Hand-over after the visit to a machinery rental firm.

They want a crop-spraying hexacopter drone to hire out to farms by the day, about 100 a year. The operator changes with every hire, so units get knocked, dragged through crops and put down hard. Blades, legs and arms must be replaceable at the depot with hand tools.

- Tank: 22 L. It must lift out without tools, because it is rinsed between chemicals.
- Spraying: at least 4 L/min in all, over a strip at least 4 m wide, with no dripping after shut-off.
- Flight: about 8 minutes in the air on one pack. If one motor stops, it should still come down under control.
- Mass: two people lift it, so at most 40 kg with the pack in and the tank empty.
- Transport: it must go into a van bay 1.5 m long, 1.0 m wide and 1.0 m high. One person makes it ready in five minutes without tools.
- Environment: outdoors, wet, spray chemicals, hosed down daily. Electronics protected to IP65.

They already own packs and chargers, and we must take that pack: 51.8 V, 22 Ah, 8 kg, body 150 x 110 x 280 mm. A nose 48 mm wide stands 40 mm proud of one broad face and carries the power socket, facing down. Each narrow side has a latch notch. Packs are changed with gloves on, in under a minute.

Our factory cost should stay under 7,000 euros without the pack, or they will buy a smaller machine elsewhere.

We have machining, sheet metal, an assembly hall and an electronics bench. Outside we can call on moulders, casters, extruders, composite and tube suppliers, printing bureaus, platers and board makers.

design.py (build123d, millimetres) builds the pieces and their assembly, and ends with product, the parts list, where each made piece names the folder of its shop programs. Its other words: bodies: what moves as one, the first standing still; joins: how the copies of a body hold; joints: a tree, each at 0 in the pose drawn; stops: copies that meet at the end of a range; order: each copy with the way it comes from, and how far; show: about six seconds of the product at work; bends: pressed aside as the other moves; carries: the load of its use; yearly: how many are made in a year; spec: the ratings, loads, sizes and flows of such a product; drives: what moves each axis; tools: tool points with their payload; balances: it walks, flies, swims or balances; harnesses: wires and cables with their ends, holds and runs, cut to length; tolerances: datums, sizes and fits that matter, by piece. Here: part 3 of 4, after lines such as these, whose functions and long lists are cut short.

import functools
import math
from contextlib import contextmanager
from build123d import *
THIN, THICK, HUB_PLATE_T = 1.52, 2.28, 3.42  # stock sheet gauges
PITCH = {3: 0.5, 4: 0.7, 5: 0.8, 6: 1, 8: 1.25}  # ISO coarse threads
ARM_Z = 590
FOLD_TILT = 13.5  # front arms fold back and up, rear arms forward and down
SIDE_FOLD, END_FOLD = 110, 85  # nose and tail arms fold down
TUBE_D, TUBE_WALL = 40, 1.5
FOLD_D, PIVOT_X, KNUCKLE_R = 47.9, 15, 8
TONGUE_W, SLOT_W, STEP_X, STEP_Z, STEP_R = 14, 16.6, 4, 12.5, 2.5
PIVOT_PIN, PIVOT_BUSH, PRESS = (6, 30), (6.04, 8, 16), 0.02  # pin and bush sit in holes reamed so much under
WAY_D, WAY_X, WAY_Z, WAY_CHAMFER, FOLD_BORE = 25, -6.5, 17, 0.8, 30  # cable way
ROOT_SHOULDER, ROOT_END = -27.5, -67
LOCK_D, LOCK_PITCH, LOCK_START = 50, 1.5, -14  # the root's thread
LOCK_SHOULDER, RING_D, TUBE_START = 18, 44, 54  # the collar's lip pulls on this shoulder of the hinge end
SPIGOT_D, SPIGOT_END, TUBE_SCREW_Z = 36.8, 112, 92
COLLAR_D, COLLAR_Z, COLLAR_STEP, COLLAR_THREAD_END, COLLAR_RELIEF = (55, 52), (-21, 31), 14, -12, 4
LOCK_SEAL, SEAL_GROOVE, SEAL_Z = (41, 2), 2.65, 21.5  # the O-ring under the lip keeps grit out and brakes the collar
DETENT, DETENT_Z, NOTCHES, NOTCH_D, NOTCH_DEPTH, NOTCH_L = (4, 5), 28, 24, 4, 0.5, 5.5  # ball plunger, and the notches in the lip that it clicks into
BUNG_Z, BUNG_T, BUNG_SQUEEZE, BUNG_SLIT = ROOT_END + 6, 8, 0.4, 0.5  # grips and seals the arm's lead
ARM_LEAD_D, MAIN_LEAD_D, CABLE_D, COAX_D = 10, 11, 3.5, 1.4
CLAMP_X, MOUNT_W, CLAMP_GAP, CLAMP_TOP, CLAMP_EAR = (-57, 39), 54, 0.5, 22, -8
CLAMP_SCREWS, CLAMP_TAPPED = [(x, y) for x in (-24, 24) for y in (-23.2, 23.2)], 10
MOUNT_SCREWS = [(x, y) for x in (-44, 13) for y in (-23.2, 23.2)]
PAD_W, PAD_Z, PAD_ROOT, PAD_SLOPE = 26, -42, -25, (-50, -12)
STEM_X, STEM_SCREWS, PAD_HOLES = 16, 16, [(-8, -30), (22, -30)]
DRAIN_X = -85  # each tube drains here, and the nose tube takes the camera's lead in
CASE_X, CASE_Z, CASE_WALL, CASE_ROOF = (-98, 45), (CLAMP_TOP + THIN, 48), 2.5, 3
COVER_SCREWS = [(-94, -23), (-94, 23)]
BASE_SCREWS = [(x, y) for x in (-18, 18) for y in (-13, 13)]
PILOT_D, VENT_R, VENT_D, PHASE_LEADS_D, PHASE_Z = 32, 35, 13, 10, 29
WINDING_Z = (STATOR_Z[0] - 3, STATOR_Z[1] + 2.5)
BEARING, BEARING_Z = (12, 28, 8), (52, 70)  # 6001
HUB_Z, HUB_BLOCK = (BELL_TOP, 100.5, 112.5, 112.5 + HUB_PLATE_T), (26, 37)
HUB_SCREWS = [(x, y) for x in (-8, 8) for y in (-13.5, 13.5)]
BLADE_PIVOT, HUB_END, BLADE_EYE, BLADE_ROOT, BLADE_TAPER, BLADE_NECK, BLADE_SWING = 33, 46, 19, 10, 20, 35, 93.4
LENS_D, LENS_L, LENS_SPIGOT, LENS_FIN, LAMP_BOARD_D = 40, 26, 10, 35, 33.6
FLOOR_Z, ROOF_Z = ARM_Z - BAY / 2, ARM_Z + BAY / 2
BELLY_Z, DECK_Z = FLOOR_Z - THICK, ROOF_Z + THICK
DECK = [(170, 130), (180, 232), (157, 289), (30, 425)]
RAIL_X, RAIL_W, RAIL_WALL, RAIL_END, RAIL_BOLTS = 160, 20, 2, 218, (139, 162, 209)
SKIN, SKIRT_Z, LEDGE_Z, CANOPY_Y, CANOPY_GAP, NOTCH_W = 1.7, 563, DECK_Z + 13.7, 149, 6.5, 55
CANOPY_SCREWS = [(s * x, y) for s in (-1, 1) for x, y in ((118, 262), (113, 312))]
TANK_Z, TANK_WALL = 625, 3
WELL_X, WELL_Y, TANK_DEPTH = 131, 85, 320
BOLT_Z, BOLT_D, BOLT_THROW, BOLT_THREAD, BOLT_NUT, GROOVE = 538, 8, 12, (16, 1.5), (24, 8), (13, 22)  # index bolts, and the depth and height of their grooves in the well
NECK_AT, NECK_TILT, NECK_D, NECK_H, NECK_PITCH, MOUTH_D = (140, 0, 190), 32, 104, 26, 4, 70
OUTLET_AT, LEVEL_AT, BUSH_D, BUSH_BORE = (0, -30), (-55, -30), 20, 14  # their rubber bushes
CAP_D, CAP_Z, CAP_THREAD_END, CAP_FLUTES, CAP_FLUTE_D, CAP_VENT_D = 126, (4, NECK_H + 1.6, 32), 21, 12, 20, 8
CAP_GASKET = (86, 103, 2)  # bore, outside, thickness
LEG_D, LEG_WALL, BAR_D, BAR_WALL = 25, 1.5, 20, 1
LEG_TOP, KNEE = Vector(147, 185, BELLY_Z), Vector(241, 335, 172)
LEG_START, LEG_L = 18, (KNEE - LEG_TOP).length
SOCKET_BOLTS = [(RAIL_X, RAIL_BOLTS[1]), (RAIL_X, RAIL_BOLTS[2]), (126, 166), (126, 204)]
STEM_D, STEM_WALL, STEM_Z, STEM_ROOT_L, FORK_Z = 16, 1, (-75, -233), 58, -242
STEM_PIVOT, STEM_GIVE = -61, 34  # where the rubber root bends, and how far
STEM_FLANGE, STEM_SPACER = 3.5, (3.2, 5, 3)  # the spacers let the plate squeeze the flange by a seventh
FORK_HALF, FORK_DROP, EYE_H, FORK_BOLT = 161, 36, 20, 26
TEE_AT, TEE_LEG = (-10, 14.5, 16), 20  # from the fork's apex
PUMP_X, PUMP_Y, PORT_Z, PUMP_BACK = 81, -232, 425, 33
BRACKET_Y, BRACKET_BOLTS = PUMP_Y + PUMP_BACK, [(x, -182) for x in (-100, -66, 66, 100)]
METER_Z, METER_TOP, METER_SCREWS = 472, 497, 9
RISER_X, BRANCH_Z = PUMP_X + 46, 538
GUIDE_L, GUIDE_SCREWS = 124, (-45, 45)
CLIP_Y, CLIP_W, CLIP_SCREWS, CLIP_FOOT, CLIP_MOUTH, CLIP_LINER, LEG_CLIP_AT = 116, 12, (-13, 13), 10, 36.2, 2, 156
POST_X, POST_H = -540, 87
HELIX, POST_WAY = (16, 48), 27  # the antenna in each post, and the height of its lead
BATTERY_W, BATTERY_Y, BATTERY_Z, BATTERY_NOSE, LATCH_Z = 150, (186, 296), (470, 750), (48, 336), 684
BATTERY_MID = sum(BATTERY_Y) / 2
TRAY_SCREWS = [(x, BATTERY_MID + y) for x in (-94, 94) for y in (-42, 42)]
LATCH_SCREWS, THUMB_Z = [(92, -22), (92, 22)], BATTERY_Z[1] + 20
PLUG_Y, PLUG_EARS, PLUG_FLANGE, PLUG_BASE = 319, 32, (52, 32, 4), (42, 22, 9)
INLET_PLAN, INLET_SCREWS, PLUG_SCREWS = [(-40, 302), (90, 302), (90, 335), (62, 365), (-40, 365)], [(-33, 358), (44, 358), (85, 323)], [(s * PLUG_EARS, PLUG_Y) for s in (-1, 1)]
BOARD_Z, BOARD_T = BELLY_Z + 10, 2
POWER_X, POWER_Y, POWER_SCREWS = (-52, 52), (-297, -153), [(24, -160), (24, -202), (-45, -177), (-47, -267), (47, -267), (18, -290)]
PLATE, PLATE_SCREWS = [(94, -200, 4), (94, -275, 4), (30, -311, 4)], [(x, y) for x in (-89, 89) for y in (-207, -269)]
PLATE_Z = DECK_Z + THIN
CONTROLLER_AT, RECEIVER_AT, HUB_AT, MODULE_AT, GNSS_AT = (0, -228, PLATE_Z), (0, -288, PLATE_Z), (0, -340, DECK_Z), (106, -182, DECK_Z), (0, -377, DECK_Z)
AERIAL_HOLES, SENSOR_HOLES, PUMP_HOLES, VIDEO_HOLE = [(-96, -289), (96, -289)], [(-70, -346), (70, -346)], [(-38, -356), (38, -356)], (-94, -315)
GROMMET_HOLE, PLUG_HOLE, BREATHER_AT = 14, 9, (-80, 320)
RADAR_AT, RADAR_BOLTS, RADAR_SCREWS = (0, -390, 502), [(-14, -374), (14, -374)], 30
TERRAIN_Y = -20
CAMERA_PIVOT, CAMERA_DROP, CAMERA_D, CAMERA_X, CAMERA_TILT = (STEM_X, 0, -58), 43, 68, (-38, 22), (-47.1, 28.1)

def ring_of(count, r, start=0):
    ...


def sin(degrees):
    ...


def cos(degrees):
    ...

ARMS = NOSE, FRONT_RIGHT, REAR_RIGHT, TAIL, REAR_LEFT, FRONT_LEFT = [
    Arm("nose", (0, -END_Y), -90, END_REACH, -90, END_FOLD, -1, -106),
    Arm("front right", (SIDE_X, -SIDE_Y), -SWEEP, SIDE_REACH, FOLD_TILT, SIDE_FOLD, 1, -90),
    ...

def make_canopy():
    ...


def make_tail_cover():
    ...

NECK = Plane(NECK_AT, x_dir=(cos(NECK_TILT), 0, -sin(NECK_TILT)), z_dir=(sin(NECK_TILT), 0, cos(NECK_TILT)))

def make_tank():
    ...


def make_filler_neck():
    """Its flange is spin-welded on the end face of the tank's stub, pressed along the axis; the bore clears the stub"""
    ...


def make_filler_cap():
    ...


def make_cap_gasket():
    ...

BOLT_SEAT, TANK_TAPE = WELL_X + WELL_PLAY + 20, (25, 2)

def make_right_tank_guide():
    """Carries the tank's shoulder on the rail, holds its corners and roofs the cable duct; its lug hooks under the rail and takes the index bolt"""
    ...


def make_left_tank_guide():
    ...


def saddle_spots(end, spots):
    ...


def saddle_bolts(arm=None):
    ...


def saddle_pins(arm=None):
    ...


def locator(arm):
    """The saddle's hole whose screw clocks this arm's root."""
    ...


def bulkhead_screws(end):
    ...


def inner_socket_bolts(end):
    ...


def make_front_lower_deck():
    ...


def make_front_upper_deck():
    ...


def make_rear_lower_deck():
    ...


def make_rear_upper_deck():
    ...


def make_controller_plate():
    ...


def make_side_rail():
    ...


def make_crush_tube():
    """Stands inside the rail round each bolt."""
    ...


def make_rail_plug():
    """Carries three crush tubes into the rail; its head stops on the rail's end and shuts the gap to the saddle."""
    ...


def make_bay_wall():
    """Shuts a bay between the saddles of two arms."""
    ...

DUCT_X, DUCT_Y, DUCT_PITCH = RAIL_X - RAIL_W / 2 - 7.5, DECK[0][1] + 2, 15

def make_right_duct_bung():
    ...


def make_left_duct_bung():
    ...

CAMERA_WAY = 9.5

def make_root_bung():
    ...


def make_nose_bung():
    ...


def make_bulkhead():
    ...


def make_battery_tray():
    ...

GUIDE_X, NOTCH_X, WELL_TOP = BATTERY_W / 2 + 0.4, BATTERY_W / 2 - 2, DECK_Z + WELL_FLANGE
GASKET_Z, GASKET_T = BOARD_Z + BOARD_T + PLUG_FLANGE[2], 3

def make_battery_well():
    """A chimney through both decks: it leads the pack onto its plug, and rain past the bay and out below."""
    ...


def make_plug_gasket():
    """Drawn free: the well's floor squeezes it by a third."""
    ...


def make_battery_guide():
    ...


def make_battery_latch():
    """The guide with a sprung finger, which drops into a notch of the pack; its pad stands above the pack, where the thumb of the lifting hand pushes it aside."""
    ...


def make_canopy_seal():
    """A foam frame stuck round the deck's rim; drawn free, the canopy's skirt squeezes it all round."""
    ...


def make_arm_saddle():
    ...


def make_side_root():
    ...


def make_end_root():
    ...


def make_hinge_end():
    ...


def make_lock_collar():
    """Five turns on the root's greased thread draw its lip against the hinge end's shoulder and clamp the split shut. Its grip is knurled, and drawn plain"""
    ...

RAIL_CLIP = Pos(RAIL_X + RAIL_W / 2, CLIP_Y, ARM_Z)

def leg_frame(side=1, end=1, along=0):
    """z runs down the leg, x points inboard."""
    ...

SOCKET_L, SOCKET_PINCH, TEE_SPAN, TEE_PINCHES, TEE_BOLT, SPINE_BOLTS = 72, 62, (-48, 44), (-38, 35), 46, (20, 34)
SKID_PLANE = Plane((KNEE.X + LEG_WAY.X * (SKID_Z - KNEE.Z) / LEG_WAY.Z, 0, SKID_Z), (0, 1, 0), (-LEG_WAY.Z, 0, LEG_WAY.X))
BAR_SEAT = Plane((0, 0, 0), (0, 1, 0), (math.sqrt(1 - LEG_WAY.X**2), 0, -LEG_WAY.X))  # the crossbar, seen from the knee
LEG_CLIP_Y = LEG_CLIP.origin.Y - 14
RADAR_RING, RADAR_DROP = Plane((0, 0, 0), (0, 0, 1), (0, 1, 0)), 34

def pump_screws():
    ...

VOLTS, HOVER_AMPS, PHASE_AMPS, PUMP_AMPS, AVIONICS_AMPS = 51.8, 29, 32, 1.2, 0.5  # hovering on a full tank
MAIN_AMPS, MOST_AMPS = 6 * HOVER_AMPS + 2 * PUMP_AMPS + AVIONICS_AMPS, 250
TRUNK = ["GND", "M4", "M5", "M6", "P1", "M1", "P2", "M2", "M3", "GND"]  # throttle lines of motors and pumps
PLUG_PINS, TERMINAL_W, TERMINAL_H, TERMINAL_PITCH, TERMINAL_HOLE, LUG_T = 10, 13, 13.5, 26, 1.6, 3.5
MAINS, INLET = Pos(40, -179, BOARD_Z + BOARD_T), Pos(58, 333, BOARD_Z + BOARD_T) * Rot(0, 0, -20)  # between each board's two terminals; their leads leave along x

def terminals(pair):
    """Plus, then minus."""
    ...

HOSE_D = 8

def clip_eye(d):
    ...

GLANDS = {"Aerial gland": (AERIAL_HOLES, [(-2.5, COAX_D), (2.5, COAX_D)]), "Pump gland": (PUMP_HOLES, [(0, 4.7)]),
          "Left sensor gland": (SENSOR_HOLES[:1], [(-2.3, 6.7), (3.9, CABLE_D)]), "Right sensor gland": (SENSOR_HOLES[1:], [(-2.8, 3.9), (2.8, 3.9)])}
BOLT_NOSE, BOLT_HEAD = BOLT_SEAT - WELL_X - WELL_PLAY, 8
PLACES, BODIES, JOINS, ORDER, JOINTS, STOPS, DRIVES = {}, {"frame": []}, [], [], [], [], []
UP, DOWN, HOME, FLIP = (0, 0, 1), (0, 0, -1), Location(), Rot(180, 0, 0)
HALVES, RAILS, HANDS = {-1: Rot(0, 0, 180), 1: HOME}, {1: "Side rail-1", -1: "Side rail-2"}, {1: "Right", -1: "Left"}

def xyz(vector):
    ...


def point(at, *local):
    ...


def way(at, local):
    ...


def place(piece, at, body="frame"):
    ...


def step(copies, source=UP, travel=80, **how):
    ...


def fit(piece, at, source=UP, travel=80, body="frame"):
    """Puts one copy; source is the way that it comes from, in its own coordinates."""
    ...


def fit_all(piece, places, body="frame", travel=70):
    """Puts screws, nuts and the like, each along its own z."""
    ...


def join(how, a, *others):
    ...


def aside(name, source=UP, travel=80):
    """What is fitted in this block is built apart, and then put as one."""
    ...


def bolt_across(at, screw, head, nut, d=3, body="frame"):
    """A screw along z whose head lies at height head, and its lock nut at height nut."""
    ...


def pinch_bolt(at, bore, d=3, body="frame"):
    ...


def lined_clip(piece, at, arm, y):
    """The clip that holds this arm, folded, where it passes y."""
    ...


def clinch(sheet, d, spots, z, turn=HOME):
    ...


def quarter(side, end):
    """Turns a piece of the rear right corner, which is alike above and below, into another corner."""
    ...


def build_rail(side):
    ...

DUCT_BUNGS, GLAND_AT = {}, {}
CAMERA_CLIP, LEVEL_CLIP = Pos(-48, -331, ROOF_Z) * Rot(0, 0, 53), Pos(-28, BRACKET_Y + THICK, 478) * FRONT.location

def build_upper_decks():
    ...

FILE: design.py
def build_frame():
    """Each seam round the two bays takes a bead of neutral silicone as it is closed, and so does what is listed as glued here"""
    decks = dict(zip(HALVES, step([place(f"{half} lower deck", Pos(0, 0, BELLY_Z)) for half in ("Front", "Rear")])))
    front = decks[-1]
    clinch(front, 3, RADAR_BOLTS, FLOOR_Z)
    for end, nuts, standoffs in ((-1, BRACKET_BOLTS, POWER_SCREWS), (1, TRAY_SCREWS, INLET_SCREWS + PLUG_SCREWS)):
        clinch(decks[end], 4, nuts, FLOOR_Z)
        join("press", decks[end], *step([place("Board standoff", Pos(x, y, BELLY_Z)) for x, y in standoffs], DOWN))
        join("snap", decks[end], fit("Bay breather", Pos(BREATHER_AT[0], end * BREATHER_AT[1], BELLY_Z), DOWN))
    for side in (1, -1):
        build_rail(side)
    for end, half in HALVES.items():
        with aside(f"bulkhead {end}"):
            wall = fit("Bulkhead", half * Pos(0, DECK[0][1], ARM_Z))
            clinch(wall, 3, bulkhead_screws(end), FLOOR_Z + THIN)
            clinch(wall, 3, bulkhead_screws(end), ROOF_Z - THIN, FLIP)
        fit_all("Button screw M3x6, thread lock", [Pos(x, y, BELLY_Z) * FLIP for x, y in bulkhead_screws(end)])
        for side, hand in HANDS.items():
            at = Plane((side * DUCT_X, end * DUCT_Y, ARM_Z), (side, 0, 0), (0, -side, 0)).offset(-BUNG_T / 2).location
            DUCT_BUNGS[side, end] = join("glue", fit(f"{hand} duct bung", at, (0, 1, 0)), RAILS[side])
    for arm in ARMS:
        with aside(f"{arm.name} saddle"):
            lower = fit("Arm saddle", arm.saddle * FLIP)
            pins = fit_all("Saddle pin", [arm.saddle * Pos(x, y, BELLY_Z - ARM_Z) for x, y in saddle_pins()])
            join("press", lower, *pins)
        with aside(f"{arm.name} root"):
            arm.root_copy = fit("Side root" if arm.side else "End root", arm.fold.location)
            arm.bung = join("press", fit("Nose bung" if arm is NOSE else "Root bung", arm.fold.location * Pos(0, 0, BUNG_Z - BUNG_T / 2), DOWN), arm.root_copy)
        fit("Cap screw M4x12, thread lock", arm.saddle * Pos(*locator(arm)[0], BELLY_Z - ARM_Z) * FLIP)
        fit("Arm saddle", arm.saddle)
    for end in HALVES:
        join("glue", decks[end], *step([place("Bay wall", Pos(0, 0, ARM_Z) * quarter(side, end)) for side in HANDS]))
    for piece, (spots, _) in GLANDS.items():
        GLAND_AT.update(zip(spots, fit_all(piece, [Pos(x, y, BELLY_Z) for x, y in spots])))
    join("snap", front, *GLAND_AT.values())
    for piece, pair in (("Distribution board", MAINS), ("Connector board", INLET)):
        with aside(piece.lower()):
            plate = join("solder", fit(piece, Pos(0, 0, BOARD_Z)), *fit_all("Power terminal", terminals(pair)))
            if pair is INLET:
                plug = fit("Battery plug", Pos(0, PLUG_Y, BOARD_Z + BOARD_T))
                join("solder", plate, plug)
                join("glue", fit("Plug gasket", Pos(0, PLUG_Y, GASKET_Z)), plug)
            join("glue", fit("Terminal shroud", pair), plate)
    fit_all("Button screw M3x8, thread lock", [Pos(x, y, BOARD_Z + BOARD_T) for x, y in POWER_SCREWS + INLET_SCREWS])
    fit_all("Button screw M3x12, thread lock", [Pos(x, y, GASKET_Z) for x, y in PLUG_SCREWS])
    fit_all("Terminal screw, thread lock", [at * Pos(0, 0, TERMINAL_H + LUG_T) for at in terminals(MAINS) + terminals(INLET)])
    build_upper_decks()
    through = [spot for end in HALVES for spot in saddle_spots(end, saddle_bolts) + [(s * RAIL_X, end * RAIL_BOLTS[0]) for s in (-1, 1)]]
    fit_all("Cap screw M4x65", [Pos(x, y, DECK_Z) for x, y in through])
    fit_all("Lock nut M4", [Pos(x, y, BELLY_Z) * FLIP for x, y in through])
    fit_all("Button screw M3x6, thread lock", [Pos(x, y, DECK_Z) for end in HALVES for x, y in bulkhead_screws(end)])


def build_side_frame(side):
    """A skid with its sleeves, tees, legs and sockets."""
    at = HALVES[side] * SKID_PLANE.location
    skid = fit("Skid", at)
    for turn in (0, 180):
        join("press", skid, *step([place("Skid sleeve", at * Rot(0, turn, 0))], along=skid))
    for end in HALVES:
        knee, top = leg_frame(side, end, LEG_L).location, leg_frame(side, end)
        tee = fit("Knee tee", knee, DOWN)
        leg = fit("Leg", top.offset(LEG_START).location, DOWN)
        join("clamp", tee, skid, leg)
        for z in TEE_PINCHES:
            pinch_bolt(knee * Pos(0, 0, z), LEG_D)
        if end < 0:
            ring = top.offset(LEG_CLIP_AT)
            with aside(f"leg clip {side}", -top.z_dir, 200):
                join("clamp", lined_clip(f"{HANDS[side]} leg clip", Pos(ring.origin), REAR_RIGHT if side > 0 else REAR_LEFT, LEG_CLIP_Y), leg)
            pinch_bolt(ring.location * Rot(90 - 90 * side, 0, 0), LEG_D)
        with aside(f"socket {side} {end}", -top.z_dir):
            socket = join("clamp", fit(f"{HANDS[side * end]} leg socket", Pos(top.origin) * HALVES[end]), leg)
            join("press", socket, *fit_all("Insert M4", [Pos(side * x, end * y, BELLY_Z) for x, y in SOCKET_BOLTS]))  # knurled, and set hot
        pinch_bolt(top.offset(SOCKET_PINCH).location * Rot(90 - 90 * side * end, 0, 0), LEG_D, 4)


def build_landing_gear():
    with aside("landing gear", DOWN):
        spine = fit("Spine tube", Pos(0, 0, KNEE.Z))
        under = Pos(0, TERRAIN_Y, KNEE.Z)
        join("clamp", fit("Radar clamp", under, (0, -1, 0), 340), spine)
        pinch_bolt(under * RADAR_RING.location, BAR_D)
        fit("Terrain radar", under * Pos(0, 0, -RADAR_DROP), DOWN)
        fit_all("Button screw M3x10, thread lock", [under * Pos(x, 0, 4 - RADAR_DROP) for x in (-22, 22)])
        for end in HALVES:
            middle = HALVES[-end] * Pos(0, -KNEE.Y, KNEE.Z)
            fit("Spine tee", middle, (0, -1, 0))
            bolt_across(middle * Plane((0, SPINE_BOLTS[1], 0), (0, 1, 0), (1, 0, 0)).location, "Cap screw M3x35", 14, -12)
            fit("Crossbar", middle, (1, 0, 0), 280)
            if end < 0:
                step([place(piece, middle * Pos(0, 0, -14)) for piece in ("Status lamp", "Status lamp window")], DOWN)
            fit_all("Cap screw M3x35" if end > 0 else "Lamp screw, nylon patch", [middle * Pos(s * SPINE_BOLTS[0], 0, 12) for s in (-1, 1)])
            if end > 0:
                fit_all("Lock nut M3", [middle * Pos(s * SPINE_BOLTS[0], 0, -14) * FLIP for s in (-1, 1)])
        for side in (1, -1):
            with aside(f"side frame {side}", (side, 0, 0)):
                build_side_frame(side)
            for end in HALVES:
                across = Plane(BAR_SEAT.from_local_coords((0, 0, TEE_BOLT)), BAR_SEAT.z_dir, BAR_SEAT.x_dir)
                bolt_across(leg_frame(side, end, LEG_L).location * across.location, "Cap screw M3x35", 14, -12)
    corners = [(side, end) for side in (1, -1) for end in HALVES]
    fit_all("Cap screw M4x60, thread lock", [Pos(side * x, end * y, DECK_Z) for side, end in corners for x, y in SOCKET_BOLTS[:2]])
    fit_all("Cap screw M4x10, thread lock", [Pos(side * x, end * y, FLOOR_Z) for side, end in corners for x, y in SOCKET_BOLTS[2:]])


def build_motor(arm):
    at, body, spinning = arm.motor, f"{arm.name} arm", f"{arm.name} rotor"
    base = fit("Motor base", at, body=body)
    for z, source in zip(BEARING_Z, (DOWN, UP)):
        outer, _ = step([place("Bearing outer ring", at * Pos(0, 0, z), body), place("Bearing inner ring", at * Pos(0, 0, z), spinning)], source)
        join("press", outer, base)
        if source == DOWN:
            fit("Bearing spacer", at * Pos(0, 0, z + BEARING[2]), body=spinning)
    stator, arm.winding = step([place("Motor stator", at, body), place("Motor winding", at, body)])
    join("glue", stator, base)
    with aside(spinning):
        bell = fit("Rotor bell", arm.rotor, body=spinning)
        join("press", fit("Rotor shaft", arm.rotor, body=spinning), bell)
        magnets = join("glue", fit("Motor magnet ring", arm.rotor, DOWN, body=spinning), bell)
    fit("Shaft washer", arm.rotor * Pos(0, 0, BEARING_Z[0]) * FLIP, body=spinning)
    fit("Shaft screw, thread lock", arm.rotor * Pos(0, 0, BEARING_Z[0] - 1.2) * FLIP, body=spinning)
    DRIVES.append({"joint": spinning, "by": [stator, magnets], "rated": 4, "peak": 8.7, "speed": 4300 * 6, "brake": False})  # hovering asks 3.7 N m on a full tank, 2.4 on an empty one


def build_arm(arm):
    at, fold, body = arm.motor, arm.fold.location, f"{arm.name} arm"
    pivot = fold * Pos(PIVOT_X, 0, 0) * Rot(-90, 0, 0)
    with aside(f"{arm.name} hinge end", arm.out):
        arm.hinge_end = fit("Hinge end", fold, body=body)
        join("press", fit("Pivot bush", pivot * Pos(0, 0, -PIVOT_BUSH[2] / 2), body=body), arm.hinge_end)
        arm.brakes = [fit("Fold friction washer", pivot * turn * Pos(0, 0, TONGUE_W / 2), body=body) for turn in (HOME, FLIP)]
        arm.lock_seal = fit("Lock seal", fold * Pos(0, 0, SEAL_Z), travel=100, body=body)
        join("press", fit("Lock detent", fold * Pos(RING_D / 2 - DETENT[1], 0, DETENT_Z) * Rot(0, 90, 0), body=body), arm.hinge_end)
    join("press", fit("Pivot pin", pivot * Pos(0, 0, -PIVOT_PIN[1] / 2), travel=45), arm.root_copy)
    arm.collar = fit("Lock collar" if arm.side else "Bright lock collar", fold, travel=140, body=f"{arm.name} collar")
    with aside(body, arm.out):
        arm.tube = join("glue", fit(("End", "Right", "Left")[arm.side] + " arm tube", at, body=body), arm.hinge_end)
        if arm.side and arm.end < 0:
            post = at * Pos(POST_X, 0, 0) * Rot(0, 0, 90 - 90 * arm.side)
            holder = join("clamp", *step([place("Antenna post", post, body)], -arm.out, 160), arm.tube)
            pinch_bolt(post * Plane((0, 0, 0), (0, 0, 1), (1, 0, 0)).location, TUBE_D, body=body)
            arm.antenna = join("glue", fit("Heading antenna", post * Pos(0, 0, POST_H - HELIX[1]), body=body), holder)
        with aside(f"{arm.name} power unit"):
            mount = fit("Motor mount", at, body=body)
            arm.phase_bung = join("press", fit("Phase bung", at * Pos(VENT_R, 0, CASE_Z[1] - CASE_ROOF), body=body), mount)
            with aside(f"{arm.name} motor"):
                build_motor(arm)
            fit_all("Motor screw, thread lock", [at * Pos(x, y, CASE_Z[1] - CASE_ROOF) * FLIP for x, y in BASE_SCREWS], body)
            arm.controller = join("glue", fit("Speed controller", at, DOWN, body=body), mount)
            fit("Mount cover", at * Pos(0, 0, CLAMP_TOP), DOWN, body=body)
            fit_all("Button screw M3x8, thread lock", [at * Pos(x, y, CLAMP_TOP) * FLIP for x, y in COVER_SCREWS], body)
            saddle = fit("Clamp saddle", at, DOWN, body=body)
            fit_all("Mount screw, thread lock", [at * Pos(x, y, CLAMP_GAP) * FLIP for x, y in MOUNT_SCREWS], body)
        join("clamp", arm.tube, saddle, fit("Clamp cap", at, DOWN, body=body))
        arm.clamp_screws = fit_all("Clamp screw, thread lock", [at * Pos(x, y, CLAMP_EAR) * FLIP for x, y in CLAMP_SCREWS], body)
        tip = at * Pos(CLAMP_X[1], 0, 0) * Rot(0, 90, 0)
        with aside(f"{arm.name} lamp", arm.out):
            lens = fit("Lamp lens", tip, body=body)
            arm.lamp = fit("Lamp board", tip * Pos(0, 0, -LENS_SPIGOT), DOWN, body=body)
            join("glue", lens, arm.lamp, arm.tube)  # neutral silicone, which seals and can be cut
    for turn in (90, -90):
        arm.tube_screw = fit("Tube screw, thread lock", fold * Pos(0, 0, TUBE_SCREW_Z) * Rot(turn, 0, 0) * Pos(0, 0, TUBE_D / 2), travel=20, body=body)


def build_propeller(arm):
    """Takes one matched pair of blades; like the motor's rotor, it is trimmed on a balancing mandrel before it goes on."""
    at, body = arm.rotor, f"{arm.name} rotor"
    pivots = [at * Rot(0, 0, turn) * Pos(BLADE_PIVOT, 0, 0) for turn in (0, 180)]
    with aside(f"{arm.name} propeller"):
        arm.hub = fit("Hub", at, body=body)
        fit_all("Blade bolt", [pivot * Pos(0, 0, HUB_Z[0]) * FLIP for pivot in pivots], body)
        fit_all("Blade sleeve", [pivot * Pos(0, 0, HUB_Z[1]) for pivot in pivots], body)
        arm.washers = fit_all("Blade friction washer", [pivot * Pos(0, 0, HUB_Z[1]) for pivot in pivots], body)
        piece = "Anticlockwise propeller blade" if arm.hand > 0 else "Clockwise propeller blade"
        arm.blade_places = [pivot * Pos(0, 0, (HUB_Z[1] + HUB_Z[2]) / 2) for pivot in pivots]
        arm.blades = []
        for k, pivot in zip("AB", arm.blade_places):
            name = f"{arm.name} blade {k}"
            arm.blades.append(step([place(piece, pivot, name), place("Blade bush", pivot * Pos(0, 0, -BLADE_ROOT / 2), name)])[0])
        fit_all("Blade friction washer", [pivot * Pos(0, 0, HUB_Z[2] - 1) for pivot in pivots], body)
        fit("Hub plate", at * Pos(0, 0, HUB_Z[2]), body=body)
        fit_all("Lock nut M6", [pivot * Pos(0, 0, HUB_Z[3]) for pivot in pivots], body)
    fit_all("Hub screw, thread lock", [at * Pos(x, y, HUB_Z[3]) for x, y in HUB_SCREWS], body)

def build_drop_pipe(arm):
    at, body = arm.motor * Pos(STEM_X, 0, 0), f"{arm.name} arm"
    apex = at * Pos(0, 0, FORK_Z) * Rot(0, 0, 90 - 90 * arm.side)
    arm.stem_root = fit("Stem root", at * Pos(0, 0, PAD_Z), DOWN, body=body)
    fit_all("Stem spacer", [at * Pos(s * STEM_SCREWS, 0, PAD_Z) * FLIP for s in (-1, 1)], body)
    plate = at * Pos(0, 0, PAD_Z - STEM_SPACER[2] - THICK)
    fit("Stem plate", plate, DOWN, body=body)
    fit_all("Button screw M3x10, thread lock", [plate * Pos(s * STEM_SCREWS, 0, 0) * FLIP for s in (-1, 1)], body)
    arm.fittings, body = [], f"{arm.name} drop pipe"
    with aside(body, DOWN):
        arm.stem = join("glue", fit("Stem", at * Pos(0, 0, STEM_Z[1]), body=body), arm.stem_root)
        for turn in (0, 180):
            fit("Fork arm", apex * Rot(0, 0, turn), DOWN, body=body)
            eye = apex * Rot(0, 0, turn) * Pos(FORK_HALF, 0, -FORK_DROP)
            step([place("Nozzle body", eye, body), place("Nozzle cap", eye, body)], DOWN)
            arm.fittings.append((fit("Nozzle fitting", eye * Pos(0, 0, EYE_H), body=body), eye * Pos(0, 0, EYE_H + 16.5)))
        bolt_across(apex * Rot(90, 0, 0), "Cap screw M3x25", STEM_D / 2 - 0.05, 0.05 - STEM_D / 2, body=body)
        arm.tee_place = apex * Pos(arm.side * TEE_AT[0], -TEE_AT[1], TEE_AT[2])
        arm.tee = fit("Stem tee", arm.tee_place, (0, -1, 0), body=body)
        bolt_across(apex * Pos(0, 0, FORK_BOLT) * Rot(90, 0, 0), "Cap screw M3x30", TEE_AT[1] - 2, -STEM_D / 2, body=body)


def build_pumps():
    with aside("pump set", DOWN, 160):
        bracket = fit("Pump bracket", Pos(0, BRACKET_Y, BELLY_Z))
        join("press", bracket, *fit_all("Clinch nut M4", [Pos(x, BRACKET_Y + THICK, BELLY_Z + z) * Rot(-90, 0, 0) for x, z in pump_screws()], travel=10))
        join("glue", fit("Cable clip", LEVEL_CLIP, DOWN), bracket)
        with aside("pumps", (0, -1, 0)):
            tee = fit("Suction tee", Pos(0, PUMP_Y, PORT_Z))
            join("press", fit("Flow meter", Pos(0, PUMP_Y, METER_Z)), tee)
            pumps = {}
            for side in (1, -1):
                hose = fit("Suction hose", Pos(side * 16, PUMP_Y, PORT_Z) * Rot(0, side * 90, 0))
                join("clamp", fit("Ear clamp", Pos(side * (PUMP_X - 33), PUMP_Y, PORT_Z) * Rot(0, side * 90, 0)), hose)
                pumps[side] = fit("Pump", Pos(side * PUMP_X, PUMP_Y, PORT_Z), (side, 0, 0))
                join("press", hose, tee, pumps[side])
        fit_all("Button screw M4x10, thread lock", [Pos(x, BRACKET_Y - 4, BELLY_Z + z) * Rot(90, 0, 0) for x, z in pump_screws()])
        fit_all("Button screw M3x8, thread lock", [Pos(s * METER_SCREWS, BRACKET_Y + THICK, METER_Z) * Rot(-90, 0, 0) for s in (-1, 1)])
        for side in (1, -1):
            elbow = join("press", fit("Pump elbow", Pos(side * RISER_X, PUMP_Y, PORT_Z) * HALVES[side], (1, 0, 0)), pumps[side])
            join("press", fit("Riser hose", Pos(side * RISER_X, PUMP_Y, PORT_Z + 8)), elbow, fit("Branch tee", Pos(side * RISER_X, PUMP_Y, BRANCH_Z)))
    fit_all("Button screw M4x8, thread lock", [Pos(x, y, BELLY_Z - THICK) * FLIP for x, y in BRACKET_BOLTS], travel=20)
    for arm in (REAR_RIGHT, REAR_LEFT):
        seats = [(Pos(arm.side * (RAIL_X + 2), y, FLOOR_Z), RAILS[arm.side]) for y in (-70, 70)] + [(Pos(arm.side * 113, 240, BELLY_Z), "Rear lower deck-1")]
        arm.hose_clips = [(join("glue", fit("Hose clip", at, DOWN), seat), at) for at, seat in seats]


def build_avionics():
    deck = "Front upper deck-1"
    with aside("obstacle radar", DOWN):
        fit("Radar bracket", Pos(0, RADAR_AT[1], BELLY_Z))
        fit("Obstacle radar", Pos(RADAR_AT), (0, -1, 0))
        fit_all("Button screw M3x8, thread lock", [Pos(RADAR_AT) * Pos(s * RADAR_SCREWS, THICK, 0) * Rot(-90, 0, 0) for s in (-1, 1)])
    fit_all("Button screw M3x8, thread lock", [Pos(x, y, BELLY_Z - THICK) * FLIP for x, y in RADAR_BOLTS], travel=20)
    join("snap", fit("Tube grommet", NOSE.motor * Pos(DRAIN_X, 0, -TUBE_D / 2), DOWN, body="nose arm"), NOSE.tube)
    pivot = NOSE.motor * Pos(CAMERA_PIVOT)
    fit("Camera bracket", pivot, DOWN, body="nose arm")
    fit_all("Button screw M3x10, thread lock", [NOSE.motor * Pos(STEM_X + s * STEM_SCREWS, 0, PAD_Z - 4) * FLIP for s in (-1, 1)], "nose arm")
    step([place(piece, pivot, "camera") for piece in ("Camera", "Camera ring light")], DOWN)
    bolt_across(pivot * Rot(90, 0, 0), "Cap screw M4x35", 12, -12, 4, "nose arm")
    plate = fit("Controller plate", Pos(0, 0, DECK_Z))
    fit_all("Button screw M3x6, thread lock", [Pos(x, y, PLATE_Z) for x, y in PLATE_SCREWS])
    join("glue", plate, fit("Flight controller", Pos(CONTROLLER_AT)), fit("Radio receiver", Pos(RECEIVER_AT)))
    join("glue", deck, fit("CAN hub", Pos(HUB_AT)), fit("Power module", Pos(MODULE_AT)), fit("Satellite antenna", Pos(GNSS_AT)))


FILLER = Pos(0, 0, TANK_Z) * NECK.location
SUMP, TANK_BOLTS = Pos(*OUTLET_AT, TANK_Z - TANK_DEPTH), {}


def build_tank():
    guides = []
    for side, hand in HANDS.items():
        with aside(f"tank guide {side}", (-side, 0, 0), 60):
            guides.append(fit(f"{hand} tank guide", Pos(side * RAIL_X, 0, ROOF_Z)))
            join("glue", fit("Tank tape", Pos(side * RAIL_X, 0, ARM_Z) * quarter(side, 1), (-1, 0, 0)), guides[-1])
            at = TANK_BOLTS[f"{hand.lower()} tank bolt"] = Plane((side * BOLT_SEAT, 0, BOLT_Z), (0, 1, 0), (side, 0, 0)).location
            join("glue", fit("Index bolt nut", at * Pos(0, 0, -BOLT_NOSE), DOWN), guides[-1])
    fit_all("Cap screw M4x16, thread lock", [Pos(s * RAIL_X, y, TANK_Z - 5) for s in (-1, 1) for y in GUIDE_SCREWS])
    for side, hand in HANDS.items():
        at = Pos(side * RAIL_CLIP.position.X, CLIP_Y, ARM_Z)
        with aside(f"rail clip {side}", (side, 0, 0)):
            lined_clip(f"{hand} rail clip", at, FRONT_RIGHT if side > 0 else FRONT_LEFT, CLIP_Y)
        fit_all("Cap screw M4x20, thread lock", [at * Pos(side * CLIP_FOOT, 0, z) * Rot(0, side * 90, 0) for z in CLIP_SCREWS])
    with aside("tank", travel=380):
        tank = join("rests", fit("Tank", Pos(0, 0, TANK_Z)), *guides)
        neck = join("weld", fit("Filler neck", FILLER), tank)
        for piece, at in (("Tank outlet", SUMP), ("Level switch", Pos(*LEVEL_AT, TANK_Z - TANK_DEPTH))):
            join("press", fit("Tank bush", at, DOWN), tank, fit(piece, at, DOWN))
    for name, at in TANK_BOLTS.items():
        step([place("Index bolt body", at), place("Index bolt pin", at, name)], way(at, UP), 40)
    join("rests", fit("Filler strainer", FILLER * Pos(0, 0, NECK_H)), neck)
    with aside("filler cap", NECK.z_dir):
        cap = fit("Filler cap", FILLER, body="filler cap")
        join("glue", fit("Cap gasket", FILLER * Pos(0, 0, CAP_Z[1] - CAP_GASKET[2]), DOWN, body="filler cap"), cap)
        join("snap", fit("Vent valve", FILLER * Pos(0, 0, CAP_Z[2]), body="filler cap"), cap)


def build_covers_and_battery():
    fit("Battery tray", Pos(0, BATTERY_MID, BATTERY_Z[0]), DOWN)
    fit_all("Button screw M4x8, thread lock", [Pos(x, y, BELLY_Z - THIN) * FLIP for x, y in TRAY_SCREWS], travel=20)
    join("snap", "Rear upper deck-1", *fit_all("Blanking plug", [Pos(x, y, ROOF_Z) for x, y in inner_socket_bolts(1)]))
    fit("Battery well", HOME)  # bedded in neutral silicone at both decks
    seats = [Pos(0, BATTERY_MID, WELL_TOP) * half for half in HALVES.values()]
    _, latch = step([place(piece, at) for piece, at in zip(("Battery guide", "Battery latch"), seats)])
    fit_all("Button screw M4x12, thread lock", [at * Pos(x, y, 4) for at in seats for x, y in LATCH_SCREWS])
    join("glue", fit("Canopy seal", HALVES[-1] * Pos(0, 0, DECK_Z)), "Front upper deck-1")
    for half, cover in zip(HALVES.values(), ("Canopy", "Tail cover")):
        fit_all("Canopy standoff", [half * Pos(x, y, DECK_Z) for x, y in CANOPY_SCREWS])
        fit(cover, half, travel=130)
        fit_all("Canopy screw, nylon patch", [half * Pos(x, y, LEDGE_Z) for x, y in CANOPY_SCREWS])
    join("snap", fit("Battery", Pos(0, BATTERY_MID, BATTERY_Z[0]), travel=260), latch)


build_frame()
build_landing_gear()
for each in (NOSE, FRONT_LEFT, FRONT_RIGHT, REAR_LEFT, REAR_RIGHT, TAIL):  # from the front, so that each plug has a free side as it goes in
    build_arm(each)
for each in ARMS:
    if each.side:
        build_drop_pipe(each)
build_pumps()
build_avionics()
build_tank()
build_covers_and_battery()
for each in ARMS:
    build_propeller(each)


# ======== Joints
COLLAR_TRAVEL = TUBE_SCREW_Z - 5.5 / 2 - COLLAR_Z[1]  # as far as the heads of the tube screws
COLLAR_TURNS, BLADE_STOW = math.ceil((LOCK_START - COLLAR_Z[0]) / LOCK_PITCH), 88


def stowed(arm):
    """What a hand does before it folds this arm: the collar back, the blades together and out of the way."""
    trail = arm.side * arm.end or 1
    return {f"{arm.name} collar.slide": COLLAR_TRAVEL, f"{arm.name} rotor": (arm.heading - arm.phase + 90 * (not arm.side) + 180) % 360 - 180,
            f"{arm.name} blade A": BLADE_STOW * trail, f"{arm.name} blade B": -BLADE_STOW * trail}


def leaning(arm):
    """A rear arm's fork comes to lean on the front leg, and its rubber root gives."""
    return {f"{arm.name} stem": STEM_GIVE} if arm.side and arm.end > 0 else {}


def add_joints(arm):
    name, first = arm.name, stowed(arm) | leaning(arm)
    if arm.side and arm.end < 0:
        behind = REAR_RIGHT if arm.side > 0 else REAR_LEFT
        first |= stowed(behind) | leaning(behind) | {f"{behind.name} fold": SIDE_FOLD}
    JOINTS.append({"name": f"{name} fold", "type": "hinge", "on": "frame", "moves": f"{name} arm", "at": xyz(arm.pivot.position), "axis": xyz(arm.pivot.direction),
                   "range": [0, arm.swing], "after": first, "holds_by": [arm.brakes[0], arm.root_copy]})  # in flight the collar locks it
    JOINTS.append({"name": f"{name} collar", "type": "turn-slide", "on": f"{name} arm", "moves": f"{name} collar", "at": xyz(arm.fold.origin), "axis": xyz(arm.out),
                   "range": [0, COLLAR_TRAVEL], "holds_by": [arm.lock_seal, arm.collar]})  # a union nut: captive on the arm, and screwed on to the root
    JOINTS.append({"name": f"{name} rotor", "type": "hinge", "on": f"{name} arm", "moves": f"{name} rotor", "at": point(arm.motor, 0, 0, 65), "axis": UP})
    if arm.side:
        JOINTS.append({"name": f"{name} stem", "type": "hinge", "on": f"{name} arm", "moves": f"{name} drop pipe", "at": point(arm.motor, STEM_X, 0, STEM_PIVOT),
                       "axis": xyz(arm.out * arm.side * arm.end), "range": [-STEM_GIVE, STEM_GIVE], "flexes": arm.stem_root})  # the rubber bends every way
    STOPS.extend({"joint": f"{name} fold", "at": at, "between": [arm.hinge_end, arm.root_copy]} for at in (0, arm.swing))
    STOPS.extend({"joint": f"{name} collar.slide", "at": at, "between": [arm.collar, copy]} for at, copy in ((0, arm.hinge_end), (COLLAR_TRAVEL, arm.tube_screw)))
    for k, copy, at, washer in zip("AB", arm.blades, arm.blade_places, arm.washers):
        JOINTS.append({"name": f"{name} blade {k}", "type": "hinge", "on": f"{name} rotor", "moves": f"{name} blade {k}", "at": xyz(at.position), "axis": UP,
                       "range": [-BLADE_SWING, BLADE_SWING], "holds_by": [washer, copy]})
        STOPS.extend({"joint": f"{name} blade {k}", "at": s * BLADE_SWING, "between": [copy, arm.hub]} for s in (-1, 1))


def add_tank_bolt(name, pair):
    at = TANK_BOLTS[name]
    JOINTS.append({"name": name, "type": "slide", "on": "frame", "moves": name, "at": xyz(at.position), "axis": way(at, UP), "range": [0, BOLT_THROW], "holds_by": pair})
    STOPS.extend({"joint": name, "at": end, "between": pair} for end in (0, BOLT_THROW))


for each in ARMS:
    add_joints(each)
for number, each in enumerate(TANK_BOLTS, 1):
    add_tank_bolt(each, [f"Index bolt body-{number}", f"Index bolt pin-{number}"])
JOINTS.append({"name": "camera tilt", "type": "hinge", "on": "nose arm", "moves": "camera", "at": point(NOSE.motor, *CAMERA_PIVOT), "axis": [1, 0, 0], "range": CAMERA_TILT,
               "holds_by": ["Camera bracket-1", "Camera-1"]})
JOINTS.append({"name": "filler cap", "type": "screw", "on": "frame", "moves": "filler cap", "at": xyz(FILLER.position), "axis": xyz(NECK.z_dir), "pitch": NECK_PITCH,
               "range": [0, 1800], "comes_out": True})


# ======== Wiring and hoses
# 51.8 V, 177 A hovering on a full tank: battery (its own switch, fuse and protection) > connector board > two main leads > distribution board
#   each arm, 29 A (15 A on an empty tank, 67 A for seconds): XT90 > arm lead > speed controller > three phase leads, 32 A > sensorless motor; the controller gives its lamp 12 V
#   each pump, 1.2 A: 3 A fuse > MR30 > pump lead, with its throttle line
#   power module, 0.5 A: 2 A fuse > feed
# 5 V 3 A: power module > flight controller > receiver; the trunk takes the eight throttle lines to the distribution board; two coaxes bring the heading antennas
# 12 V 2 A: power module > CAN hub > radars and status lamp; power module > receiver's video link > camera
# 5 V from the hub: flow meter, level switch, satellite antenna
# The pilot stops the drives by radio, and the battery's switch cuts them
HARNESSES = []
LEFT, RIGHT, AHEAD, BACK = (-1, 0, 0), (1, 0, 0), (0, -1, 0), (0, 1, 0)
POWER_BOARD, HUB_TOP = "Distribution board-1", DECK_Z + 12.6
TWO_CORE, THREE_CORE, FOUR_CORE = ("2x0.14 cable", CABLE_D), ("3x0.14 cable", CABLE_D), ("4x0.14 cable", 3.9)
FIVE, TWELVE, CAN = [("+5V", "red"), ("GND", "black")], [("+12V", "red"), ("GND", "black")], [("CAN H", "yellow"), ("CAN L", "green")]


def harness(name, ends, runs, holds=None, after="Satellite antenna-1", **conductors):
    HARNESSES.append({"name": name[0].upper() + name[1:], "after": after, "ends": ends, "holds": holds or {}, "runs": runs, **conductors})


def port(on, by, at, out, row=None, frame=HOME, **more):
    return {"on": on, "by": by, "at": point(frame, *at), "out": way(frame, out), **({"row": way(frame, row)} if row else {}), **more}


def hold(at, along, frame=HOME, **how):
    return {"at": point(frame, *at), "along": way(frame, along), **how}


def through(frame, *points):
    return [point(frame, *p) for p in points]


def lead(name, a, b, run, kind, d, holds=None, nets=(), amps=0.1, **more):
    """One cable or hose from end to end."""
    cores = {"cores": [[net, str(k), str(k), colour, amps] for k, (net, colour) in enumerate(nets, 1)]} if nets else {}
    harness(name, {"a": a, "b": b}, [["a", *run, "b"]], holds, cables=[{"kind": kind, "d": d, "from": "a", "to": "b", **cores}], **more)


def link(name, a, b, run, size, nets, amps=0.1, holds=None, **more):
    """Single wires, pin to pin; nets gives each its colour."""
    wires = [[net, f"a.{k}", f"b.{k}", f"{size} {colour}", amps] for k, (net, colour) in enumerate(nets, 1)]
    harness(name, {"a": a, "b": b}, [["a", *run, "b"]], holds, wires=wires, **more)


def duct(side, z):
    """The bungs at both ends of the duct beside the tank."""
    return {name: hold((side * DUCT_X, end * DUCT_Y, ARM_Z + z), AHEAD, by=DUCT_BUNGS[side, end]) for name, end in (("aft", 1), ("fore", -1))}


def gland(spot, k):
    """A way through the belly."""
    y = next(ways[k][0] for spots, ways in GLANDS.values() if spot in spots)
    return hold((spot[0], spot[1] + y, BELLY_Z + THICK / 2), UP, by=GLAND_AT[spot])


def through_fold(arm, y=0):
    return through(arm.fold.location, (0, y, SPIGOT_END + 20), (-2, y, WAY_Z + 15), (-2, y, 0), (-2, y, -WAY_Z - 10))


def wire_arm(arm, k):
    s, at, span = arm.side, arm.motor, 2 * DUCT_Y
    holds = {"root": hold((0, 0, BUNG_Z), DOWN, arm.fold.location, by=arm.bung)}
    runs = [{"via": ["drive", arm.reach + (110 if s else 100), *through(at, (-12, 0, 8), (-40, 0, -4)), *through_fold(arm, -3 * (arm is NOSE)), "root"], "cover": "braid"}]
    if arm is NOSE:
        runs += [{"via": ["root", 84, "power"], "cover": "twisted"}, ["root", 150, [6, -310, 606], "throttle"]]
    elif arm.end < 0:
        runs += [["root", 72, "power"], ["root", 140, [s * 60, -242, 606], "throttle"]]
    elif s:
        holds |= duct(s, 0)
        runs += [["root", 145, [s * 112, 225, ARM_Z], [s * 114, 192, ARM_Z], [s * 138, 158, ARM_Z], "aft", span, "fore", 140, [s * 130, -200, 584], "power"],
                 ["fore", 210, [s * 132, -200, 596], [s * 60, -220, 606], "throttle"]]
    else:
        holds |= duct(-1, DUCT_PITCH)
        runs += [["root", 335, [-16, 366, 594], [-55, 346, 598], [-90, 300, 603], [-92, 205, 605], [-136, 160, 605], "aft", span, "fore", 120, [-122, -182, 598], "power"],
                 ["fore", 175, [-122, -178, 607], [-60, -194, 606], "throttle"]]
    pins = {name: point(at, x, y, 34) for name, (x, y) in zip("1234", ((-6, -2.5), (-6, 2.5), (-10, -0.8), (-10, 0.8)))}
    ends = {"drive": port(arm.controller, "lead", (-7, 0, 34), DOWN, BACK, at, pins=pins), "power": {"board": POWER_BOARD, "ref": f"J1{k}", "keyed": "numbered sleeve"},
            "throttle": {"board": POWER_BOARD, "ref": f"J2{k}", "keyed": "numbered sleeve"}}
    harness(f"{arm.name} arm lead", ends, runs, holds, f"@{arm.name} arm",
            wires=[["VBAT", "power.2", "drive.1", "AWG12 silicone red", HOVER_AMPS], ["GND", "power.1", "drive.2", "AWG12 silicone black", HOVER_AMPS]],
            cables=[{"kind": "2x0.14 robot cable", "d": CABLE_D, "from": "throttle", "to": "drive", "cores": [[f"M{k}", "1", "3", "white", 0.01], ["GND", "2", "4", "black", 0.01]]}])
    star = {str(n): point(at, VENT_R + x, y, WINDING_Z[0]) for n, (x, y) in enumerate(ring_of(3, 2.7, -120), 1)}
    link(f"{arm.name} phase leads", port(arm.winding, "lead", (VENT_R, 0, WINDING_Z[0]), DOWN, BACK, at, pins=star), port(arm.controller, "solder", (10, 0, PHASE_Z), RIGHT, BACK, at, pitch=5.5),
         [37], "AWG12 silicone", [("U", "blue"), ("V", "yellow"), ("W", "orange")], PHASE_AMPS, after=arm.controller)
    link(f"{arm.name} lamp lead", port(arm.controller, "lead", (2, 0, 34), DOWN, BACK, at, pitch=1.5), {"board": arm.lamp, "ref": "J1", "out": xyz(-arm.out)},
         [120, *through(at, (3, 2, 12), (8, 12, 0), (12, 0, -13), (8, -12, -2))], "AWG26 silicone", TWELVE, after=arm.clamp_screws[-1])


def wire_mains():
    for k, (name, net, colour, z, behind, ahead) in enumerate((("plus", "VBAT", "red", -DUCT_PITCH, 235, 127), ("minus", "GND", "black", DUCT_PITCH, 260, 118))):
        a, b = [port(f"Power terminal-{k + first}", "ring M8", (0, 0, TERMINAL_H), RIGHT, UP, terminals(pair)[k], mm2=50) for first, pair in ((3, INLET), (1, MAINS))]  # tube lugs 50-8
        run = [behind, [98 + 10 * k, 292 + 18 * k, ARM_Z + z / 2], [94, 205, ARM_Z + z], [134, 164, ARM_Z + z], "aft", 2 * DUCT_Y, "fore", ahead]
        link(f"main {name} lead", a, b, run, "AWG1 silicone", [(net, colour)], MAIN_AMPS, duct(1, z), after="@connector board")


def wire_avionics():
    pilot, radio, hub, module = "Flight controller-1", "Radio receiver-1", "CAN hub-1", "Power module-1"
    lead("throttle trunk", {"board": POWER_BOARD, "ref": "J3"}, port(pilot, "JST GH 10", (0, -204, 631), BACK, RIGHT), [65], "10x0.08 cable", 4.5,
         nets=[(net, "black" if net == "GND" else "white") for net in TRUNK])
    lead("power module feed", {"board": POWER_BOARD, "ref": "J4"}, port(module, "lead", (79.5, -182, 626), LEFT, BACK, pitch=2.5), [85], "2x0.25 cable", 4.2,
         nets=[("VAUX", "red"), ("GND", "black")], amps=AVIONICS_AMPS)
    lead("controller supply", port(module, "lead", (86, -197, 627), AHEAD, RIGHT, pitch=1.5), port(pilot, "JST GH 3", (36, -216, 629), RIGHT, BACK), [60], *THREE_CORE,
         nets=[*FIVE, ("SENSE", "white")], amps=1)
    lead("hub supply", port(module, "lead", (96, -197, 627), AHEAD, RIGHT, pitch=1.5), port(hub, "JST GH 2", (28, -335, 624), RIGHT, BACK), [75, [82, -230, 624], "pad", 105, [56, -328, 626]],
         *TWO_CORE, {"pad": hold((64, -256, PLATE_Z + 1.9), AHEAD, by="tape", on="Controller plate-1")}, TWELVE, 0.8)
    lead("video supply", port(module, "lead", (91, -197, 630), AHEAD, RIGHT, pitch=1.5), port(radio, "JST GH 2", (10, -279, PLATE_Z + 12.6), UP, RIGHT), [140, [70, -240, 645], [25, -272, 652]],
         *TWO_CORE, nets=TWELVE, amps=0.5)
    lead("CAN link", port(pilot, "JST GH 3", (36, -242, 629), RIGHT, BACK, keyed="label"), port(hub, "JST GH 3", (28, -327, 624), RIGHT, BACK), [110, [52, -262, 632], [50, -310, 636]],
         *THREE_CORE, nets=[*CAN, ("GND", "black")])
    lead("receiver link", port(pilot, "JST GH 4", (-36, -240, 629), LEFT, BACK), port(radio, "JST GH 4", (-25.5, -276, 626), LEFT, BACK), [70, [-58, -258, 628]], *FOUR_CORE,
         nets=[*FIVE, ("SBUS", "white"), ("TELEMETRY", "blue")])
    lead("satellite antenna lead", port("Satellite antenna-1", "lead", (5, GNSS_AT[1], 628), RIGHT, UP, pitch=1), port(hub, "JST GH 4", (28, -352, 624), RIGHT, BACK, keyed="label"),
         [94, [54, -372, 626]], *FOUR_CORE, nets=[*FIVE, *CAN])
    lead("camera lead", port("Camera-1", "lead", (CAMERA_X[0] - 6, 0, -CAMERA_DROP), LEFT, BACK, NOSE.motor * Pos(CAMERA_PIVOT), pitch=1.2),
         port(radio, "JST GH 3", (-25.5, -301, 626), LEFT, BACK, after="Satellite antenna-1", keyed="label", fitted_in_place=True),
         [680, *through(NOSE.motor, (-70, 0, -92), (DRAIN_X, 0, -50), (DRAIN_X, 0, -19), (-105, 8, -6)), *through_fold(NOSE, 7), "root", 90, "clip", 138, [*VIDEO_HOLE, 610], [*VIDEO_HOLE, 620], [-70, -306, 630]],
         "3x0.14 robot cable", CABLE_D,
         {"root": hold((0, CAMERA_WAY, BUNG_Z), DOWN, NOSE.fold.location, by=NOSE.bung), "clip": hold((0, 0, clip_eye(CABLE_D)), BACK, CAMERA_CLIP, by="Cable clip-1")}, [*TWELVE, ("VIDEO", "yellow")], 0.3, after="Camera-1")
    for side, hole, leg in zip((-1, 1), AERIAL_HOLES, ("Leg-3", "Leg-1")):
        frame = leg_frame(side, -1, 110).location
        tip = {"by": "open", "at": point(frame, 34, 22 * side, 110), "out": UP}
        lead(f"{'left' if side < 0 else 'right'} aerial", port(radio, "U.FL", (side * 15, hole[1], PLATE_Z + 12.6), UP, exit=(side, 0, 0), keyed="either socket"), tip, [145, [side * 78, hole[1], 631], [hole[0], hole[1] + 2, 612], "gland", 168, "tie", 118],
             "coax", COAX_D, {"gland": gland(hole, 1), "tie": hold((LEG_D / 2 + 0.8, 0, 0), UP, frame * Rot(0, 0, 60 * side), tie=leg)})
    for arm, hole in zip((FRONT_LEFT, FRONT_RIGHT), AERIAL_HOLES):
        s, flank = arm.side, arm.side * ((TUBE_D + COAX_D) / 2 + 0.1)  # the lead slants down the tube's rear flank, and hangs clear of the collar
        lead(f"{arm.name} antenna lead", port(arm.antenna, "lead", (POST_X, 0, POST_H - HELIX[1]), DOWN, frame=arm.motor),
             port(pilot, "U.FL", (s * 22, -240, PLATE_Z + 21.6), UP, exit=(s, 0, 0), keyed="label"),
             [66, *through(arm.motor, (POST_X - 12, 0, POST_WAY), (POST_X - 24, s * 12, 18)), "tube", 285, point(arm.motor, POST_X - 85, flank, -46), [s * 190, -278, 534], [s * 120, -292, 538],
              "gland", 170, [hole[0], hole[1] - 2, 620], [s * 80, -255, 642]], "coax", COAX_D,
             {"tube": hold((POST_X - 40, flank, 0), (-cos(45), 0, -sin(45)), arm.motor, tie=arm.tube), "gland": gland(hole, 0)})


def wire_sensors():
    def socket(x, y):
        return port("CAN hub-1", "JST GH 4", (x, y, HUB_TOP), UP, RIGHT, keyed="label")

    def rise(side, y, length=165):
        """From the belly's gland up through the upper deck's grommet."""
        return ["gland", length, [side * SENSOR_HOLES[1][0], y, 630], [side * 44, y, 662]]

    cable, y = FOUR_CORE, SENSOR_HOLES[0][1]
    lead("obstacle radar lead", port("Obstacle radar-1", "lead", (46, -404, RADAR_AT[2]), RIGHT), socket(15, -349), [110, [72, -385, 508], *rise(1, y - 2.5)], *cable, {"gland": gland(SENSOR_HOLES[1], 0)})
    lead("flow meter lead", port("Flow meter-1", "lead", (0, PUMP_Y - 16, METER_Z), AHEAD), socket(15, -340), [190, [25, -295, 475], [62, -335, 500], *rise(1, y + 2.5)], *cable, {"gland": gland(SENSOR_HOLES[1], 1)})
    lead("level switch lead", port("Level switch-1", "M8 3", (*LEVEL_AT, TANK_Z - TANK_DEPTH - 22), DOWN), socket(-15, -331),
         [350, [-55, -60, 226], [-48, -125, 300], [-30, -188, 430], "clip", 260, [-22, -186, 510], [-6, -196, 528], [-35, -240, 535], [-62, -320, 525], *rise(-1, y + 3)], *THREE_CORE,
         {"clip": hold((0, 0, clip_eye(CABLE_D)), BACK, LEVEL_CLIP, by="Cable clip-2"), "gland": gland(SENSOR_HOLES[0], 1)}, after="@tank")
    leg, bar = leg_frame(-1, -1).location * Rot(0, 0, -20), -KNEE.Y + BAR_D / 2 + 3.3
    holds = {"spine": hold((0, -150, KNEE.Z - 12), AHEAD, tie="Spine tube-1"), "nose": hold((0, -255, KNEE.Z - 12), AHEAD, tie="Spine tube-1"), "bar": hold((-120, bar, KNEE.Z), LEFT, tie="Crossbar-1"),
             "shin": hold((15.8, 0, 340), DOWN, leg, tie="Leg-3"), "thigh": hold((15.8, 0, 240), DOWN, leg, tie="Leg-3"), "gland": gland(SENSOR_HOLES[0], 0), "fork": hold((-48, y, 660), RIGHT)}
    ends = {"radar": port("Terrain radar-1", "lead", (0, TERRAIN_Y - 42, 120), AHEAD), "lamp": port("Status lamp-1", "lead", (-26, -KNEE.Y, 138), LEFT), "a": socket(-15, -349), "b": socket(-15, -340)}
    runs = [["radar", 105, "spine", 107, "nose", 160, [-45, -308, 163], "bar", 140, [-185, -316, 195], "shin", 102, "thigh", 285, [-130, -290, 430], *rise(-1, y - 2, 110)[:3], "fork", 49, "a"], ["lamp", 110, "bar"], ["fork", 49, "b"]]
    harness("leg loom", ends, runs, holds, cables=[{"kind": cable[0], "d": cable[1], "from": a, "to": b} for a, b in (("radar", "a"), ("lamp", "b"))])
    for k, (side, hole) in enumerate(zip((-1, 1), PUMP_HOLES), 1):
        lead(f"pump {k} lead", {"board": POWER_BOARD, "ref": f"J3{k}", "keyed": "numbered sleeve"},
             port(f"Pump-{3 - k}", "M8 3", (side * PUMP_X, PUMP_Y - 29, 498), AHEAD, keyed="numbered sleeve"), [64, [hole[0], -342, 587], "gland", 140, [side * 52, -347, 518]], "3x0.34 cable", 4.7,
             {"gland": gland(hole, 0)}, nets=[(f"PUMP{k}", "red"), ("GND", "black"), (f"P{k}", "white")], amps=PUMP_AMPS, after="@distribution board")


def lay_hoses():
    lead("tank hose", port("Tank outlet-1", "fitting", (0, -34, -14), AHEAD, frame=SUMP), port("Flow meter-1", "fitting", (0, PUMP_Y, METER_TOP), UP),
         [420, [0, -118, 305], [0, -138, 360], [0, -138, 495], [0, -153, 530], [0, -186, 543], [0, -219, 530]], "clear PU hose 12x8", 12, after="@tank")
    for arm in ARMS:
        if not arm.side:
            continue
        s, e, under = arm.side, arm.end, -(TUBE_D + HOSE_D) / 2 - 0.2
        roll = s * e * (48 + e * FOLD_TILT)  # where the folded arm lies in its clip, the hose lies in the clip's mouth
        holds = {name: hold((x, 0, under), RIGHT, arm.motor * Rot(turn, 0, 0), tie=arm.tube) for name, x, turn in (("inner", -500, 0), ("middle", -390, roll), ("outer", -175, roll))}
        holds["stem"] = hold((3 * s, 4.4, 90), DOWN, arm.tee_place, tie=arm.stem)
        run = [350 if e > 0 else 360, [s * 150, e * 292, 533 + 3 * e], [s * 230, e * 300, 534 + 11 * e], "inner", 113 + e, "middle", 215, "outer", 255, *through(arm.motor, (-75, 0, -34), (-14, -9 * s, -72)), "stem", 68.5]
        if e > 0:
            holds |= {name: hold((0, 0, clip_eye(HOSE_D)), BACK, at, by=clip) for name, (clip, at) in zip(("fore", "aft", "belly"), arm.hose_clips)}
            run = [149, [s * 127, -170, 538], "fore", 141, "aft", 186, [s * 114, 170, 545], "belly", *run]
        lead(f"{arm.name} arm hose", port(f"Branch tee-{1 if s > 0 else 2}", "fitting", (s * RISER_X, PUMP_Y + 22 * e, BRANCH_Z), (0, e, 0)),
             port(arm.tee, "fitting", (0, 0, TEE_LEG + 2), UP, frame=arm.tee_place), run, "clear PU hose 8x5", HOSE_D, holds, after="@tank")
        for k, (fitting, mouth) in zip((1, -1), arm.fittings):
            lead(f"{arm.name} {'outer' if k == s else 'inner'} nozzle hose", port(arm.tee, "fitting", (k * TEE_LEG, 0, 0), (k, 0, 0), frame=arm.tee_place),
                 port(fitting, "fitting", (0, 0, 0), UP, frame=mouth), [180 if k == s else 160, point(mouth, -32, -3 * k, 32)], "clear PU hose 6x4", 6, after="@tank")


for channel, each in enumerate(ARMS, 1):
    wire_arm(each, channel)
wire_mains()
wire_avionics()
wire_sensors()
lay_hoses()


# ======== Parts list
RED, BLACK, RUBBER, HOSE = "#ee2443 plastic", "#262427 plastic", "black rubber", "#e9e2dc plastic"
DARK, CARBON, BRIGHT = "#232326 paint", "#38363b paint", "aluminium"
MOTOR = "frameless brushless outrunner motor 9620, 100 rpm/V, 14S, 4 N m rated, 8.7 N m peak"
BALL_BEARING, INDEX_BOLT = "sealed ball bearing 6001-2RS C3, 12 x 28 x 8", "sprung indexing plunger M16x1.5, pin 8 x 12, with rest position, stainless"
BLADE = "folding propeller blade 34 x 11 inch, carbon-filled nylon with a moulded-in bush, sold in balanced pairs of either hand"
CAMERA, LAMP = "pilot's camera with ring light, 12 V 3 W, IP67", "status lamp, 12 V 2 W, IP67"
NOZZLE = "flat fan spray nozzle 110-015 with drip valve and cap"


def thread(d, start, end, pitch=None, male=False):
    return {"male": male, "d": d, "pitch": pitch or PITCH[d], "from": xyz(start), "to": xyz(end)}


def made(folder, material, finish, **more):
    return {"folder": folder, "material": material, "finish": finish, **more}


def bought(name, finish, grams, **more):
    return {"bought": name, "finish": finish, "grams": grams, **more}


def stainless(name):
    return {"bought": name, "material": "stainless steel 304", "finish": "stainless steel"}


def copies(name, piece):
    return [at * piece for at in PLACES[name]]


def spin(turns):
    return {f"{arm.name} rotor": 360 * turns * arm.hand for arm in ARMS}


def folds(arms, share):
    return {f"{arm.name} fold": share * arm.swing for arm in arms}


COLLAR_THREADS = [thread(LOCK_D, (0, 0, COLLAR_Z[0]), (0, 0, COLLAR_THREAD_END), LOCK_PITCH)]
ROOT_THREADS = [thread(LOCK_D, (0, 0, LOCK_START), (0, 0, ROOT_SHOULDER), LOCK_PITCH, True)]
FLIGHT_TURNS = 2
UNSCREWED = {f"{arm.name} collar.{motion}": COLLAR_TURNS * each for arm in ARMS for motion, each in (("turn", 360), ("slide", LOCK_PITCH))}
STOWED = {joint: value + spin(FLIGHT_TURNS).get(joint, 0) for arm in ARMS for joint, value in stowed(arm).items()}
TUCKED = {f"{arm.name} rotor": STOWED[f"{arm.name} rotor"] + 70 * arm.side * arm.end for arm in ARMS if arm.side}  # blades along the folded arms
FIRST_FOLDED, LAST_FOLDED = (REAR_RIGHT, REAR_LEFT, TAIL, NOSE), (FRONT_RIGHT, FRONT_LEFT)

if __name__ == "__main__":
    assembly = Compound(children=[
        *copies("Canopy", make_canopy()),  # Canopy
        *copies("Tail cover", make_tail_cover()),  # Tail cover
        *copies("Tank", make_tank()),  # Tank
        *copies("Filler neck", make_filler_neck()),  # Filler neck
        *copies("Filler cap", make_filler_cap()),  # Filler cap
        *copies("Cap gasket", make_cap_gasket()),  # Cap gasket
        *copies("Right tank guide", make_right_tank_guide()),  # Right tank guide
        *copies("Left tank guide", make_left_tank_guide()),  # Left tank guide
        *copies("Front lower deck", make_front_lower_deck()),  # Front lower deck
        *copies("Front upper deck", make_front_upper_deck()),  # Front upper deck
        *copies("Rear lower deck", make_rear_lower_deck()),  # Rear lower deck
        *copies("Rear upper deck", make_rear_upper_deck()),  # Rear upper deck
        *copies("Controller plate", make_controller_plate()),  # Controller plate
        *copies("Side rail", make_side_rail()),  # Side rail
        *copies("Crush tube", make_crush_tube()),  # Crush tube
        *copies("Rail plug", make_rail_plug()),  # Rail plug
        *copies("Bulkhead", make_bulkhead()),  # Bulkhead
        *copies("Bay wall", make_bay_wall()),  # Bay wall
        *copies("Right duct bung", make_right_duct_bung()),  # Right duct bung
        *copies("Left duct bung", make_left_duct_bung()),  # Left duct bung
        *copies("Root bung", make_root_bung()),  # Root bung
        *copies("Nose bung", make_nose_bung()),  # Nose bung
        *copies("Battery tray", make_battery_tray()),  # Battery tray
        *copies("Battery well", make_battery_well()),  # Battery well
        *copies("Plug gasket", make_plug_gasket()),  # Plug gasket
        *copies("Battery guide", make_battery_guide()),  # Battery guide
        *copies("Battery latch", make_battery_latch()),  # Battery latch
        *copies("Canopy seal", make_canopy_seal()),  # Canopy seal
        *copies("Arm saddle", make_arm_saddle()),  # Arm saddle
        *copies("Side root", make_side_root()),  # Side root
        *copies("End root", make_end_root()),  # End root
        *copies("Hinge end", make_hinge_end()),  # Hinge end
        *copies("Lock collar", make_lock_collar()),  # Lock collar
        *copies("Bright lock collar", make_lock_collar()),  # Bright lock collar
